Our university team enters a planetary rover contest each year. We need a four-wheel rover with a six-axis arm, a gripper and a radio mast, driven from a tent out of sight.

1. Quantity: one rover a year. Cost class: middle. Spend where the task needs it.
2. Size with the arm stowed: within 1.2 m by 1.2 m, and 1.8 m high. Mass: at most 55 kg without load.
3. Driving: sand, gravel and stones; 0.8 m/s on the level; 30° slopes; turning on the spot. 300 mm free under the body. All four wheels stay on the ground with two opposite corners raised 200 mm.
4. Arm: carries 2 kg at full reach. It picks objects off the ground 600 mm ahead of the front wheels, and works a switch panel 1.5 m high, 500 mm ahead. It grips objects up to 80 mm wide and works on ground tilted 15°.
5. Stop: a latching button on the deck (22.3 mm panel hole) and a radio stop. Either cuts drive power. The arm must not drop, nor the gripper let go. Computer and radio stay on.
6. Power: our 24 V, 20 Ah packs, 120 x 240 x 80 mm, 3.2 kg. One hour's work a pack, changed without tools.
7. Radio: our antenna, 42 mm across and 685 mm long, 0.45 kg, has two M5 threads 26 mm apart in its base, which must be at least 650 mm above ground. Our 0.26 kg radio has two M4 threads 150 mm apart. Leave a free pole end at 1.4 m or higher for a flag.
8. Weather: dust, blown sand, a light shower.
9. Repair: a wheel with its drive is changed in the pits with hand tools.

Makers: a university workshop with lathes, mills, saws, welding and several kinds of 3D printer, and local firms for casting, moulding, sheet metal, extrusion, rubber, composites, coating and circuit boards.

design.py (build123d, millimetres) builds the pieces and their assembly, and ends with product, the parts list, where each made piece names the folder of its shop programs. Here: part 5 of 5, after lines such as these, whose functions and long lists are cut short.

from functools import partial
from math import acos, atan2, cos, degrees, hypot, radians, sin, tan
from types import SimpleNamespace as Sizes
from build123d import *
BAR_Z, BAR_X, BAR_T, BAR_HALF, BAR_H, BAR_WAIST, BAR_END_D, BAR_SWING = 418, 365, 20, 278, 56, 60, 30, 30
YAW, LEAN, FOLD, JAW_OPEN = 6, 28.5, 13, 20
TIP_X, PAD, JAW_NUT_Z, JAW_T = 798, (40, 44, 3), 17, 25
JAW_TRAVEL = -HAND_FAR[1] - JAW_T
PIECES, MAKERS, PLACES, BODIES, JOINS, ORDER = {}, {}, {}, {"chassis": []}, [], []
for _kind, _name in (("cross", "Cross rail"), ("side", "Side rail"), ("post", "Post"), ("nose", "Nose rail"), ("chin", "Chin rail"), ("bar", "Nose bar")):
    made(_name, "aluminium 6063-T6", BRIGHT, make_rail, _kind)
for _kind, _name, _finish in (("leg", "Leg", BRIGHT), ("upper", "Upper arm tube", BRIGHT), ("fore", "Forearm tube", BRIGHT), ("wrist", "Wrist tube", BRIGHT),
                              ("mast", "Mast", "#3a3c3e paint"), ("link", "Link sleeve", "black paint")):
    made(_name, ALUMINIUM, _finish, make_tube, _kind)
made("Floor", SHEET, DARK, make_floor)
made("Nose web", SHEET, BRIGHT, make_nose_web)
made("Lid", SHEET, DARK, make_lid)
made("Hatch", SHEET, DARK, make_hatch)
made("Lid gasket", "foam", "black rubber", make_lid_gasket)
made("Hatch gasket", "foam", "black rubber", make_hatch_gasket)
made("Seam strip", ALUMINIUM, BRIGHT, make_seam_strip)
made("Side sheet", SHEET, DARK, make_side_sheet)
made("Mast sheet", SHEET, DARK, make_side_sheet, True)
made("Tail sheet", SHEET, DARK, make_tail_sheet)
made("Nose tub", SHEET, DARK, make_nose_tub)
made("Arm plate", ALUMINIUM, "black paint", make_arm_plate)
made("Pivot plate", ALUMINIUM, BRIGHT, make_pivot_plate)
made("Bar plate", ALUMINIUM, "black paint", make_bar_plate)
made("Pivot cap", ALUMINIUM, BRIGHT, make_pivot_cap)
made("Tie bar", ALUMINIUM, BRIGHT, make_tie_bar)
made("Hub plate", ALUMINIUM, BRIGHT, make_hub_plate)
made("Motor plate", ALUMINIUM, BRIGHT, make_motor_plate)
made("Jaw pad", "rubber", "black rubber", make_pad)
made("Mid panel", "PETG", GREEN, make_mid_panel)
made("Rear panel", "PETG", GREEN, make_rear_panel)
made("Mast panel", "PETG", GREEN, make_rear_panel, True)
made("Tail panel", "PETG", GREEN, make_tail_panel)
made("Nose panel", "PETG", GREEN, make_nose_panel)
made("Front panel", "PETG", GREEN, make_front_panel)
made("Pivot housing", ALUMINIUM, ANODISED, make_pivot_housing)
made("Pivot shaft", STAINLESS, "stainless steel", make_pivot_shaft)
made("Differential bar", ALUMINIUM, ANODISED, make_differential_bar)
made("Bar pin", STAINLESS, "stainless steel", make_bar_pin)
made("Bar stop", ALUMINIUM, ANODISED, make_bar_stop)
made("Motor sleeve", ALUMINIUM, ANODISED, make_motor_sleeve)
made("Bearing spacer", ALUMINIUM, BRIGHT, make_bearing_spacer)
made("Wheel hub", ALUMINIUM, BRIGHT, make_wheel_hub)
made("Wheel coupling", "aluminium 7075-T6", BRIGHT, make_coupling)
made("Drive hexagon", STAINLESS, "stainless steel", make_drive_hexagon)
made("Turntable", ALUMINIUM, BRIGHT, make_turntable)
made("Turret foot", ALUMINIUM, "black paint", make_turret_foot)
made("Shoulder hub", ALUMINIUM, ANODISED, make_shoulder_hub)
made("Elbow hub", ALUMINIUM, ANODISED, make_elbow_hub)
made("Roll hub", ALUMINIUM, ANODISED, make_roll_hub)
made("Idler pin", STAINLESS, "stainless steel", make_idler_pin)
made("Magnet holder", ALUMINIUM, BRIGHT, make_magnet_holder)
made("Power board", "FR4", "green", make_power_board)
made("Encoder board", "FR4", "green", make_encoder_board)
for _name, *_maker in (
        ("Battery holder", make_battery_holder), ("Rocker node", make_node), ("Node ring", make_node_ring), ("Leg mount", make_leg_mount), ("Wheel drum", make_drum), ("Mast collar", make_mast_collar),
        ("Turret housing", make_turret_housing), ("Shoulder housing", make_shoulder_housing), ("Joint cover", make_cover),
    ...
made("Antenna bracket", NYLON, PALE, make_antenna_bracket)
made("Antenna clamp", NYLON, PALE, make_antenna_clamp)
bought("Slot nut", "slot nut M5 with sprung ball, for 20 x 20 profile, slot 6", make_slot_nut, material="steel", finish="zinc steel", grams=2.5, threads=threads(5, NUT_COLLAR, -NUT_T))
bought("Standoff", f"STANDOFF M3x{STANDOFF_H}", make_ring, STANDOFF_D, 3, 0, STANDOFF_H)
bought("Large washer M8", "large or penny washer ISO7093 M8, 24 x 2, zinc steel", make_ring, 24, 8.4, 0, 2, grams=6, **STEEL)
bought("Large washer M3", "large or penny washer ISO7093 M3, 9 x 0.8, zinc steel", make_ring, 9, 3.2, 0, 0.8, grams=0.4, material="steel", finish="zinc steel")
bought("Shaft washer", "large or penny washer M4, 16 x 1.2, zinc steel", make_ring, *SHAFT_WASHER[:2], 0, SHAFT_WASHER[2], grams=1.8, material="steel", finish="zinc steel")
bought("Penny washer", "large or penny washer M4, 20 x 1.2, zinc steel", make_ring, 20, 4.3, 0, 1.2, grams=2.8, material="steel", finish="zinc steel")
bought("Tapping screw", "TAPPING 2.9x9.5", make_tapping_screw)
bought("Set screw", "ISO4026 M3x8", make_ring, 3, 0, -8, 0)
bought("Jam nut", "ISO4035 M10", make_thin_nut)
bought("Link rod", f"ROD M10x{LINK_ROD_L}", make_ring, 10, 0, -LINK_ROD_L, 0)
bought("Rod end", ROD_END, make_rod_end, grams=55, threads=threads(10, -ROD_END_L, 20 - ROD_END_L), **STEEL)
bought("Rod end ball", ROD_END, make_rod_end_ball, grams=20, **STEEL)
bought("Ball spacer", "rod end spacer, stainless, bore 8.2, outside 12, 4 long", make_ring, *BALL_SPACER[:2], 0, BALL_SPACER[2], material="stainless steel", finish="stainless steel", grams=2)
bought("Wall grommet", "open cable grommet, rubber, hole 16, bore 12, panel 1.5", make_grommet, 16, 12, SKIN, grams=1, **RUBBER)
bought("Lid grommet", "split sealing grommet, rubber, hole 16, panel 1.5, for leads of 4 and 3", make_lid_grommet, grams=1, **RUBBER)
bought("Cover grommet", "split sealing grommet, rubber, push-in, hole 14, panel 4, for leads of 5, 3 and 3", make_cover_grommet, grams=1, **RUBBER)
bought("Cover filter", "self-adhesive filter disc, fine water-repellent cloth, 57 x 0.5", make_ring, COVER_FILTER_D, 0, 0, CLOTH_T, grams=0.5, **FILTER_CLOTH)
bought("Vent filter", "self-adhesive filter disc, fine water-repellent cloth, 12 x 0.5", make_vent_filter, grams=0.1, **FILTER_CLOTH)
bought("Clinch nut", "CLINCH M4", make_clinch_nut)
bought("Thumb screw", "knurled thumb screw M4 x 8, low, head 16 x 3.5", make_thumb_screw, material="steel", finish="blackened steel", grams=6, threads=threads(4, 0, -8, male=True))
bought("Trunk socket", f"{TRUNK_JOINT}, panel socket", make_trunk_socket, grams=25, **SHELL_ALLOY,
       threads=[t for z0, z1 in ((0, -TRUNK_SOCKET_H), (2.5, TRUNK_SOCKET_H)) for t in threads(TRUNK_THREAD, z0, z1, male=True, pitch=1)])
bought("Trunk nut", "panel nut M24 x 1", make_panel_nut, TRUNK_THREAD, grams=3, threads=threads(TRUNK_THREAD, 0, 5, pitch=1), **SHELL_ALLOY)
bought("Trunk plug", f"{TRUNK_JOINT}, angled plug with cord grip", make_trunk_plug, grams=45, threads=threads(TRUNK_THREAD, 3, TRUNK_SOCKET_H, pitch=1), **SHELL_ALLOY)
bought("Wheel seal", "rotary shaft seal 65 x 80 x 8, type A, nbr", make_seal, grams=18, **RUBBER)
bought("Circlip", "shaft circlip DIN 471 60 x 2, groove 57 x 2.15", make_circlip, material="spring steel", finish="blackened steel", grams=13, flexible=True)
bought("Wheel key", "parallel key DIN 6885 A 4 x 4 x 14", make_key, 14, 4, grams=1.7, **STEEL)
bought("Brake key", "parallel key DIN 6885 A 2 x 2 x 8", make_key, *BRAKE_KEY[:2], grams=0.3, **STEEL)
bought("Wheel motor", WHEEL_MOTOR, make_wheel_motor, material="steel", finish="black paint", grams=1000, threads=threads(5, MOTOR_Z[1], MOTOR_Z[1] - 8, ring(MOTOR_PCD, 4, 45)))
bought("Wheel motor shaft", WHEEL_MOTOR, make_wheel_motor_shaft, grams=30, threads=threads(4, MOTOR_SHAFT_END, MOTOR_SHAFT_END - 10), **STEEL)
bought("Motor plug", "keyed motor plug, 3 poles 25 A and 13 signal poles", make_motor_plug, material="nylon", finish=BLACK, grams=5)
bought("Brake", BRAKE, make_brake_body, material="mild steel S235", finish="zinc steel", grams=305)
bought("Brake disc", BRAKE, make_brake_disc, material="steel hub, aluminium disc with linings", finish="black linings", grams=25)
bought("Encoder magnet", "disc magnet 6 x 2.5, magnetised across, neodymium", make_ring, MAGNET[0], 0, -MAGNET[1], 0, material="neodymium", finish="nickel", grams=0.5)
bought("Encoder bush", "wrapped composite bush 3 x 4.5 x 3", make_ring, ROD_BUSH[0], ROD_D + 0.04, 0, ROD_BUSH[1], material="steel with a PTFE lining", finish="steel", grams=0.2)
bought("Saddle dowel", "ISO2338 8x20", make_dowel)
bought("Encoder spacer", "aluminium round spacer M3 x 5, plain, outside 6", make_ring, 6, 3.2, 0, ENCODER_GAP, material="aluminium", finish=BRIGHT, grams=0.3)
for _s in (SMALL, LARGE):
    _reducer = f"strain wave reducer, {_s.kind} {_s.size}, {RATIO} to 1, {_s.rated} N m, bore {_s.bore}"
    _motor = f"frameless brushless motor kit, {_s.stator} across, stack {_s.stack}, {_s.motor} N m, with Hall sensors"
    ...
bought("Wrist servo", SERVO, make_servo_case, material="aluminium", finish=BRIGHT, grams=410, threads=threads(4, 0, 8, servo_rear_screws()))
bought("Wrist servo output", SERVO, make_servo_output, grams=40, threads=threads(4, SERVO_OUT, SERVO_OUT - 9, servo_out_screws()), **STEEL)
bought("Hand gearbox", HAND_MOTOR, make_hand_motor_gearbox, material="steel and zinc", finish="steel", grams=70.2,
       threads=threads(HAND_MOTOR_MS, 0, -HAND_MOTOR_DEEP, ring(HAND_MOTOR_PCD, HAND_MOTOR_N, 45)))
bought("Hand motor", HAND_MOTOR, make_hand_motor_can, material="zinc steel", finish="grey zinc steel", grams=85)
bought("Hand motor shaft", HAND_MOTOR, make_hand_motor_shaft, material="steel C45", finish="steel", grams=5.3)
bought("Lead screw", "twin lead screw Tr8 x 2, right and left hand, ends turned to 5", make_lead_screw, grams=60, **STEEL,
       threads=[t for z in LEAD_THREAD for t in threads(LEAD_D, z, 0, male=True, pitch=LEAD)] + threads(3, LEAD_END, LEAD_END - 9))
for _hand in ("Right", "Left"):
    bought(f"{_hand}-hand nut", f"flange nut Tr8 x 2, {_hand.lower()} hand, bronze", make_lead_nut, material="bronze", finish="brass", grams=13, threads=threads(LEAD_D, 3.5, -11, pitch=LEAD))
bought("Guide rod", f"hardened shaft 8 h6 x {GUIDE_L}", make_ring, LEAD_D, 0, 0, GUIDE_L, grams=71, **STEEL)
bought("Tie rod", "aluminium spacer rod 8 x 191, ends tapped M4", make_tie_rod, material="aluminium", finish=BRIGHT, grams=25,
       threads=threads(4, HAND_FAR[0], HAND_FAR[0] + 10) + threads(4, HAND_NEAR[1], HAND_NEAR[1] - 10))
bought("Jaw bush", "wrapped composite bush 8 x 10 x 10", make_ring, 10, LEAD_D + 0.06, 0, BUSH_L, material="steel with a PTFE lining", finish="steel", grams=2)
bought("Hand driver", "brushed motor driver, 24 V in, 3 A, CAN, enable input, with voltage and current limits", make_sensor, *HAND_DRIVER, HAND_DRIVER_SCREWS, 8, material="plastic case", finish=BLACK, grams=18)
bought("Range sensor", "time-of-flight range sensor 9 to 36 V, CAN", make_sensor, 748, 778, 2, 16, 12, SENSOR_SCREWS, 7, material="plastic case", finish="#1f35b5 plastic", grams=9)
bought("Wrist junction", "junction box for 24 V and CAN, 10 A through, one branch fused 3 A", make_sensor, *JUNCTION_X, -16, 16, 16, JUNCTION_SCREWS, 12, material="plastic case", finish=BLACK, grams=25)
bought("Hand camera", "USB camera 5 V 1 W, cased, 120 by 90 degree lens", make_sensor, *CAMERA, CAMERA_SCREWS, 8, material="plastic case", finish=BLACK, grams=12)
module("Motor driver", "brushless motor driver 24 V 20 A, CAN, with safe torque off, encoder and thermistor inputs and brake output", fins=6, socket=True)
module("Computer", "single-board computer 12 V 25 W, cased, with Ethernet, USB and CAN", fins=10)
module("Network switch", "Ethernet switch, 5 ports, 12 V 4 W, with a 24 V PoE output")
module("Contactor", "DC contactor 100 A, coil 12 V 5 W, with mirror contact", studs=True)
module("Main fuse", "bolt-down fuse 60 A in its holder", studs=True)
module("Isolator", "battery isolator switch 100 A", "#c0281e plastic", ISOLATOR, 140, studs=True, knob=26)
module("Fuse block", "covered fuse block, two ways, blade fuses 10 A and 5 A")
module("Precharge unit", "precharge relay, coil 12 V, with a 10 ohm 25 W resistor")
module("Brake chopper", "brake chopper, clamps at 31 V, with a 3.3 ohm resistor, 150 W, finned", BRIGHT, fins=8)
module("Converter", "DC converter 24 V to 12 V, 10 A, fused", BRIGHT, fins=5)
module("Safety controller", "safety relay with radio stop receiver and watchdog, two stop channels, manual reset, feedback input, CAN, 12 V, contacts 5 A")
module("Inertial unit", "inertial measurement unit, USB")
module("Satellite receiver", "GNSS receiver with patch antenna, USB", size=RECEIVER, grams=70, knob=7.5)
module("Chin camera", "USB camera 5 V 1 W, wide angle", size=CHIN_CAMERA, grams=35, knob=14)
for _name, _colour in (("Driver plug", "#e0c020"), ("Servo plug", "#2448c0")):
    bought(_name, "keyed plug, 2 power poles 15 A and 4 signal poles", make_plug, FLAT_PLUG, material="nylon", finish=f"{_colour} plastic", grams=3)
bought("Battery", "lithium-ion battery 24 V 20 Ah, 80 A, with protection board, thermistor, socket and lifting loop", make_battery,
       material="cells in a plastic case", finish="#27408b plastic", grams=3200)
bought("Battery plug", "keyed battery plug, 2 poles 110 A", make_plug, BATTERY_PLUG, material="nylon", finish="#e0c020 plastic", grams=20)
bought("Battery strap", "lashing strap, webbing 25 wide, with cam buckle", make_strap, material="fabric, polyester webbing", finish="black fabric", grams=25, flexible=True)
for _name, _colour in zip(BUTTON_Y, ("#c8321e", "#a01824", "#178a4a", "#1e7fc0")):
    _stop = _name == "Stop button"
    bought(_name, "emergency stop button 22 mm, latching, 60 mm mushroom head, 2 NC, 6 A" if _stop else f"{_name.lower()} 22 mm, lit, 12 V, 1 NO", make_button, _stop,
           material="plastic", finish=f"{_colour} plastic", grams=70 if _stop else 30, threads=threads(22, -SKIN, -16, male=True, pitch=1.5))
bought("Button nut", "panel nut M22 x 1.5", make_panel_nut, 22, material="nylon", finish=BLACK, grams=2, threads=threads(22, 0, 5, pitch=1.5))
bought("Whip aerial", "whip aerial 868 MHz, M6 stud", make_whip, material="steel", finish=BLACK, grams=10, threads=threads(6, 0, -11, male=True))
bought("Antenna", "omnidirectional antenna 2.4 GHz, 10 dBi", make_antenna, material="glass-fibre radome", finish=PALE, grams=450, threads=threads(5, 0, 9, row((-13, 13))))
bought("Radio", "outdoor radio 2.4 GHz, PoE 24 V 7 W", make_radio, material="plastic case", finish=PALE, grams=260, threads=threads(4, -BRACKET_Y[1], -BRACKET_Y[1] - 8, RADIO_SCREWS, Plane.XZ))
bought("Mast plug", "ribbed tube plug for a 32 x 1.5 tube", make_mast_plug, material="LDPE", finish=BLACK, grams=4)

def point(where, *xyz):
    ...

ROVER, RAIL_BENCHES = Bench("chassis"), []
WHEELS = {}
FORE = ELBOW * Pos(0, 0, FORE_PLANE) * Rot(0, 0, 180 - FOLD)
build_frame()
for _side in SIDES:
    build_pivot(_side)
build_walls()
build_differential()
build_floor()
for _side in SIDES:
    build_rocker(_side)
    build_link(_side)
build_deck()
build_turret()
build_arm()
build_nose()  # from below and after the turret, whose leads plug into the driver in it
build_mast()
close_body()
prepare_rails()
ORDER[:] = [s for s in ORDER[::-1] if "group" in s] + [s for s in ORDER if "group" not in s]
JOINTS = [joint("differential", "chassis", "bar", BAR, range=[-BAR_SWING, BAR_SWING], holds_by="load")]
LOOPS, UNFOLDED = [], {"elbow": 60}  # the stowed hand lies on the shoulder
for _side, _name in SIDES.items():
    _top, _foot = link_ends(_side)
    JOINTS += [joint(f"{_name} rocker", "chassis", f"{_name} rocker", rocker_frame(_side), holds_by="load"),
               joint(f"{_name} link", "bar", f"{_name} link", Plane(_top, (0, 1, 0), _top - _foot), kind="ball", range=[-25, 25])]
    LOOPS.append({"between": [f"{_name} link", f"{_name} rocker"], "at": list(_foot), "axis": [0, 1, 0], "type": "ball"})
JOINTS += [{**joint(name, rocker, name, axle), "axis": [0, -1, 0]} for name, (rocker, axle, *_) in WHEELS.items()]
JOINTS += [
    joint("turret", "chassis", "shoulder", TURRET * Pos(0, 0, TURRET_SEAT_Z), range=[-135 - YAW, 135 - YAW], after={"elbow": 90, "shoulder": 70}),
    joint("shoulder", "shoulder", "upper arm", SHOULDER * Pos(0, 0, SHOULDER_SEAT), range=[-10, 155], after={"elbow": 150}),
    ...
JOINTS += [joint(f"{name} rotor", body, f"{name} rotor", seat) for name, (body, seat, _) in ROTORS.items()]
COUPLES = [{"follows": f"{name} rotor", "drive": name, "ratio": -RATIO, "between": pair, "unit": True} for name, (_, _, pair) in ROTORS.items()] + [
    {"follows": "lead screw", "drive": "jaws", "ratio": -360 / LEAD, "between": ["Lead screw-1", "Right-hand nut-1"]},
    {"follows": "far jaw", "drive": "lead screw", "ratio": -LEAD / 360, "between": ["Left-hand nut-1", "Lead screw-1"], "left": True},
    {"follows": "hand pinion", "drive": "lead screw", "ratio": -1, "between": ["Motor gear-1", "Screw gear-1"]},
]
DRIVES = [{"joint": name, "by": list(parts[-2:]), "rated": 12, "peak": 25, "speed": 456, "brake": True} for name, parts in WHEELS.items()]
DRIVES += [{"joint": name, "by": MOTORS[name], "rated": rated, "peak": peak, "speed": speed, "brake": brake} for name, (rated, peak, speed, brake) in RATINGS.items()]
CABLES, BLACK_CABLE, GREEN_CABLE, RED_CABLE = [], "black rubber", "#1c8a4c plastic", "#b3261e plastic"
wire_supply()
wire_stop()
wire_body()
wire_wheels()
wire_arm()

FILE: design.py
def copies(name):
    maker, sizes = MAKERS[name]
    piece = maker(*sizes)
    return [place * piece for place in PLACES[name]]


if __name__ == "__main__":
    assembly = Compound(children=[
        *copies("Cross rail"),  # Cross rail
        *copies("Post"),  # Post
        *copies("Side rail"),  # Side rail
        *copies("Nose rail"),  # Nose rail
        *copies("Chin rail"),  # Chin rail
        *copies("Nose bar"),  # Nose bar
        *copies("Nose web"),  # Nose web
        *copies("Button screw M5x8"),  # Button screw M5x8
        *copies("Pivot plate"),  # Pivot plate
        *copies("Cap screw M5x12"),  # Cap screw M5x12
        *copies("Pivot housing"),  # Pivot housing
        *copies("Bearing 6004 outer ring"),  # Bearing 6004 outer ring
        *copies("Bearing 6004 inner ring"),  # Bearing 6004 inner ring
        *copies("Pivot shaft"),  # Pivot shaft
        *copies("Large washer M8"),  # Large washer M8
        *copies("Cap screw M8x16"),  # Cap screw M8x16
        *copies("Side sheet"),  # Side sheet
        *copies("Wall grommet"),  # Wall grommet
        *copies("Mid panel"),  # Mid panel
        *copies("Rear panel"),  # Rear panel
        *copies("Button screw M5x12"),  # Button screw M5x12
        *copies("Mast sheet"),  # Mast sheet
        *copies("Isolator"),  # Isolator
        *copies("Button screw M4x8"),  # Button screw M4x8
        *copies("Mast panel"),  # Mast panel
        *copies("Tail sheet"),  # Tail sheet
        *copies("Tail panel"),  # Tail panel
        *copies("Bar plate"),  # Bar plate
        *copies("Washer M5"),  # Washer M5
        *copies("Button screw M5x14"),  # Button screw M5x14
        *copies("Bar stop"),  # Bar stop
        *copies("Cap screw M6x30"),  # Cap screw M6x30
        *copies("Bar pin"),  # Bar pin
        *copies("Differential bar"),  # Differential bar
        *copies("Bearing 3202 outer ring"),  # Bearing 3202 outer ring
        *copies("Bearing 3202 inner ring"),  # Bearing 3202 inner ring
        *copies("Washer M10"),  # Washer M10
        *copies("Cap screw M10x50"),  # Cap screw M10x50
        *copies("Lock nut M10"),  # Lock nut M10
        *copies("Floor"),  # Floor
        *copies("Standoff"),  # Standoff
        *copies("Power board"),  # Power board
        *copies("Cap screw M3x8"),  # Cap screw M3x8
        *copies("Motor driver"),  # Motor driver
        *copies("Driver plug"),  # Driver plug
        *copies("Motor plug"),  # Motor plug
        *copies("Computer"),  # Computer
        *copies("Contactor"),  # Contactor
        *copies("Main fuse"),  # Main fuse
        *copies("Fuse block"),  # Fuse block
        *copies("Precharge unit"),  # Precharge unit
        *copies("Brake chopper"),  # Brake chopper
        *copies("Converter"),  # Converter
        *copies("Safety controller"),  # Safety controller
        *copies("Inertial unit"),  # Inertial unit
        *copies("Battery holder"),  # Battery holder
        *copies("Insert M4x8"),  # Insert M4x8
        *copies("Button screw M4x10"),  # Button screw M4x10
        *copies("Rocker node"),  # Rocker node
        *copies("Node ring"),  # Node ring
        *copies("Tapping screw"),  # Tapping screw
        *copies("Tie bar"),  # Tie bar
        *copies("Cap screw M6x25"),  # Cap screw M6x25
        *copies("Lock nut M6"),  # Lock nut M6
        *copies("Leg"),  # Leg
        *copies("Cap screw M6x55"),  # Cap screw M6x55
        *copies("Leg mount"),  # Leg mount
        *copies("Motor sleeve"),  # Motor sleeve
        *copies("Wheel motor"),  # Wheel motor
        *copies("Wheel motor shaft"),  # Wheel motor shaft
        *copies("Wheel key"),  # Wheel key
        *copies("Drive hexagon"),  # Drive hexagon
        *copies("Shaft washer"),  # Shaft washer
        *copies("Wheel hub"),  # Wheel hub
        *copies("Bearing 6812 outer ring"),  # Bearing 6812 outer ring
        *copies("Bearing 6812 inner ring"),  # Bearing 6812 inner ring
        *copies("Bearing spacer"),  # Bearing spacer
        *copies("Wheel seal"),  # Wheel seal
        *copies("Wheel drum"),  # Wheel drum
        *copies("Insert M5x10"),  # Insert M5x10
        *copies("Circlip"),  # Circlip
        *copies("Wheel coupling"),  # Wheel coupling
        *copies("Hub plate"),  # Hub plate
        *copies("Button screw M5x16"),  # Button screw M5x16
        *copies("Cap screw M4x12"),  # Cap screw M4x12
        *copies("Cap screw M5x20"),  # Cap screw M5x20
        *copies("Insert M8x12"),  # Insert M8x12
        *copies("Pivot cap"),  # Pivot cap
        *copies("Cap screw M8x20"),  # Cap screw M8x20
        *copies("Link rod"),  # Link rod
        *copies("Link sleeve"),  # Link sleeve
        *copies("Jam nut"),  # Jam nut
        *copies("Rod end"),  # Rod end
        *copies("Rod end ball"),  # Rod end ball
        *copies("Ball spacer"),  # Ball spacer
        *copies("Cap screw M8x45"),  # Cap screw M8x45
        *copies("Cap screw M8x35"),  # Cap screw M8x35
        *copies("Arm plate"),  # Arm plate
        *copies("Seam strip"),  # Seam strip
        *copies("Satellite receiver"),  # Satellite receiver
        *copies("Whip aerial"),  # Whip aerial
        *copies("Trunk socket"),  # Trunk socket
        *copies("Trunk nut"),  # Trunk nut
        *copies("Button screw M5x10"),  # Button screw M5x10
        *copies("Turret foot"),  # Turret foot
        *copies("Turret housing"),  # Turret housing
        *copies("Cap screw M4x10"),  # Cap screw M4x10
        *copies("Turntable"),  # Turntable
        *copies("Small drive case"),  # Small drive case
        *copies("Small stator"),  # Small stator
        *copies("Small rotor"),  # Small rotor
        *copies("Small rotor shaft"),  # Small rotor shaft
        *copies("Encoder bush"),  # Encoder bush
        *copies("Small reducer"),  # Small reducer
        *copies("Small reducer output"),  # Small reducer output
        *copies("Small wave generator"),  # Small wave generator
        *copies("Cap screw M3x20"),  # Cap screw M3x20
        *copies("Cap screw M3x16"),  # Cap screw M3x16
        *copies("Small encoder rod"),  # Small encoder rod
        *copies("Flange screw M4x12"),  # Flange screw M4x12
        *copies("Small brake plate"),  # Small brake plate
        *copies("Brake key"),  # Brake key
        *copies("Magnet holder"),  # Magnet holder
        *copies("Encoder magnet"),  # Encoder magnet
        *copies("Cap screw M4x20"),  # Cap screw M4x20
        *copies("Brake"),  # Brake
        *copies("Brake disc"),  # Brake disc
        *copies("Encoder spacer"),  # Encoder spacer
        *copies("Encoder board"),  # Encoder board
        *copies("Cap screw M3x40"),  # Cap screw M3x40
        *copies("Cap screw M5x16"),  # Cap screw M5x16
        *copies("Shoulder housing"),  # Shoulder housing
        *copies("Shoulder hub"),  # Shoulder hub
        *copies("Saddle dowel"),  # Saddle dowel
        *copies("Large drive case"),  # Large drive case
        *copies("Large stator"),  # Large stator
        *copies("Large rotor"),  # Large rotor
        *copies("Large rotor shaft"),  # Large rotor shaft
        *copies("Large reducer"),  # Large reducer
        *copies("Large reducer output"),  # Large reducer output
        *copies("Large wave generator"),  # Large wave generator
        *copies("Cap screw M3x30"),  # Cap screw M3x30
        *copies("Cap screw M4x16"),  # Cap screw M4x16
        *copies("Large encoder rod"),  # Large encoder rod
        *copies("Large brake plate"),  # Large brake plate
        *copies("Washer M4"),  # Washer M4
        *copies("Joint cover"),  # Joint cover
        *copies("Button screw M4x12"),  # Button screw M4x12
        *copies("Cover filter"),  # Cover filter
        *copies("Cover grommet"),  # Cover grommet
        *copies("Countersunk screw M5x16"),  # Countersunk screw M5x16
        *copies("Saddle"),  # Saddle
        *copies("Elbow housing"),  # Elbow housing
        *copies("Vent filter"),  # Vent filter
        *copies("Insert M5x6"),  # Insert M5x6
        *copies("Elbow hub"),  # Elbow hub
        *copies("Flange screw M4x10"),  # Flange screw M4x10
        *copies("Upper arm tube"),  # Upper arm tube
        *copies("Cap screw M5x60"),  # Cap screw M5x60
        *copies("Driver tray"),  # Driver tray
        *copies("Cap screw M5x55"),  # Cap screw M5x55
        *copies("Lock nut M5"),  # Lock nut M5
        *copies("Shoulder cap"),  # Shoulder cap
        *copies("Cap screw M5x45"),  # Cap screw M5x45
        *copies("Roll housing"),  # Roll housing
        *copies("Wrist servo"),  # Wrist servo
        *copies("Wrist servo output"),  # Wrist servo output
        *copies("Countersunk screw M4x12"),  # Countersunk screw M4x12
        *copies("Servo plug"),  # Servo plug
        *copies("Bearing 6809 outer ring"),  # Bearing 6809 outer ring
        *copies("Bearing 6809 inner ring"),  # Bearing 6809 inner ring
        *copies("Wrist junction"),  # Wrist junction
        *copies("Roll hub"),  # Roll hub
        *copies("Wrist tube"),  # Wrist tube
        *copies("Cap screw M4x50"),  # Cap screw M4x50
        *copies("Wrist housing"),  # Wrist housing
        *copies("Idler pin"),  # Idler pin
        *copies("Yoke"),  # Yoke
        *copies("Countersunk screw M4x16"),  # Countersunk screw M4x16
        *copies("Yoke cheek"),  # Yoke cheek
        *copies("Bearing 6802 outer ring"),  # Bearing 6802 outer ring
        *copies("Bearing 6802 inner ring"),  # Bearing 6802 inner ring
        *copies("Hand frame"),  # Hand frame
        *copies("Insert M3x6"),  # Insert M3x6
        *copies("Bearing 635 outer ring"),  # Bearing 635 outer ring
        *copies("Bearing 635 inner ring"),  # Bearing 635 inner ring
        *copies("Hand driver"),  # Hand driver
        *copies("Hand camera"),  # Hand camera
        *copies("Motor plate"),  # Motor plate
        *copies("Hand motor"),  # Hand motor
        *copies("Hand gearbox"),  # Hand gearbox
        *copies("Hand motor shaft"),  # Hand motor shaft
        *copies("Button screw M3x6"),  # Button screw M3x6
        *copies("Lead screw"),  # Lead screw
        *copies("Jaw"),  # Jaw
        *copies("Right-hand nut"),  # Right-hand nut
        *copies("Jaw bush"),  # Jaw bush
        *copies("Jaw pad"),  # Jaw pad
        *copies("Range sensor"),  # Range sensor
        *copies("Left-hand nut"),  # Left-hand nut
        *copies("Guide rod"),  # Guide rod
        *copies("Tie rod"),  # Tie rod
        *copies("Hand side"),  # Hand side
        *copies("Large washer M3"),  # Large washer M3
        *copies("Penny washer"),  # Penny washer
        *copies("Screw gear"),  # Screw gear
        *copies("Insert M3x4"),  # Insert M3x4
        *copies("Set screw"),  # Set screw
        *copies("Motor gear"),  # Motor gear
        *copies("Gear cover"),  # Gear cover
        *copies("Clamp cap"),  # Clamp cap
        *copies("Forearm root"),  # Forearm root
        *copies("Forearm tube"),  # Forearm tube
        *copies("Countersunk screw M5x12"),  # Countersunk screw M5x12
        *copies("Trunk plug"),  # Trunk plug
        *copies("Nose tub"),  # Nose tub
        *copies("Network switch"),  # Network switch
        *copies("Chin camera"),  # Chin camera
        *copies("Nose panel"),  # Nose panel
        *copies("Lock nut M4"),  # Lock nut M4
        *copies("Washer M8"),  # Washer M8
        *copies("Button screw M8x20"),  # Button screw M8x20
        *copies("Lock nut M8"),  # Lock nut M8
        *copies("Front panel"),  # Front panel
        *copies("Mast collar"),  # Mast collar
        *copies("Mast"),  # Mast
        *copies("Mast plug"),  # Mast plug
        *copies("Antenna bracket"),  # Antenna bracket
        *copies("Antenna"),  # Antenna
        *copies("Radio"),  # Radio
        *copies("Antenna clamp"),  # Antenna clamp
        *copies("Cap screw M5x30"),  # Cap screw M5x30
        *copies("Lid"),  # Lid
        *copies("Clinch nut"),  # Clinch nut
        *copies("Lid gasket"),  # Lid gasket
        *copies("Stop button"),  # Stop button
        *copies("Button nut"),  # Button nut
        *copies("Red button"),  # Red button
        *copies("Green button"),  # Green button
        *copies("Blue button"),  # Blue button
        *copies("Lid grommet"),  # Lid grommet
        *copies("Battery"),  # Battery
        *copies("Battery strap"),  # Battery strap
        *copies("Battery plug"),  # Battery plug
        *copies("Hatch"),  # Hatch
        *copies("Hatch gasket"),  # Hatch gasket
        *copies("Thumb screw"),  # Thumb screw
        *copies("Slot nut"),  # Slot nut
    ])

    product = {
        "name": "ASPAN student planetary rover",
        "yearly": 1,
        "pieces": PIECES,
        "bodies": BODIES,
        "joins": JOINS,
        "joints": JOINTS,
        "loops": LOOPS,
        "couples": COUPLES,
        "stops": [{"joint": "differential", "at": -s * BAR_SWING, "between": ["Differential bar-1", f"Bar stop-{k}"]} for k, s in ((1, -1), (2, 1))]
        + [{"joint": "jaws", "at": -JAW_OPEN, "between": ["Jaw pad-1", "Jaw pad-2"]}, {"joint": "jaws", "at": JAW_TRAVEL - JAW_OPEN, "between": ["Jaw-1", "Hand side-1"]}],
        "drives": DRIVES,
        "tools": [{"on": "Hand frame-1", "at": point(FORE, TIP_X - PAD[0] / 2, 0, 0), "payload_kg": 2}],
        "rolls": {"along": [-1, 0, 0], "wheels": [[name, parts[2]] for name, parts in WHEELS.items()]},
        "cables": CABLES,
        "order": ORDER,
        "show": [
            {"move": {"roll": 400, "elbow": 45, "shoulder": 40}, "seconds": 1.4},
            {"move": {"turret": 25, "shoulder": 135, "elbow": 105, "wrist bend": 40, "forearm roll": 30, "jaws": 30}, "seconds": 1.6},
            {"move": {"tool roll": 90, "jaws": -15}, "seconds": 0.8},
            {"move": {"turret": -30, "shoulder": 70, "elbow": 60, "wrist bend": -30, "forearm roll": -60, "tool roll": 0}, "seconds": 1.3},
            {"move": {"roll": 0, "turret": 0, "shoulder": 0, "elbow": 0, "wrist bend": 0, "forearm roll": 0, "jaws": 0}, "seconds": 1.4},
        ],
        # Hub and saddle are screwed together and their four dowel holes reamed through both; they then stay a pair.
        # Each leg's bolt holes are reamed through socket and tube in a jig that holds the axles parallel; node, legs and mounts then stay a set.
        "tolerances": {"together": [["Shoulder hub", "Saddle"], ["Leg", "Rocker node"], ["Leg", "Leg mount"]]},
        "spec": {"grams": 47000, "volts": 24},
    }
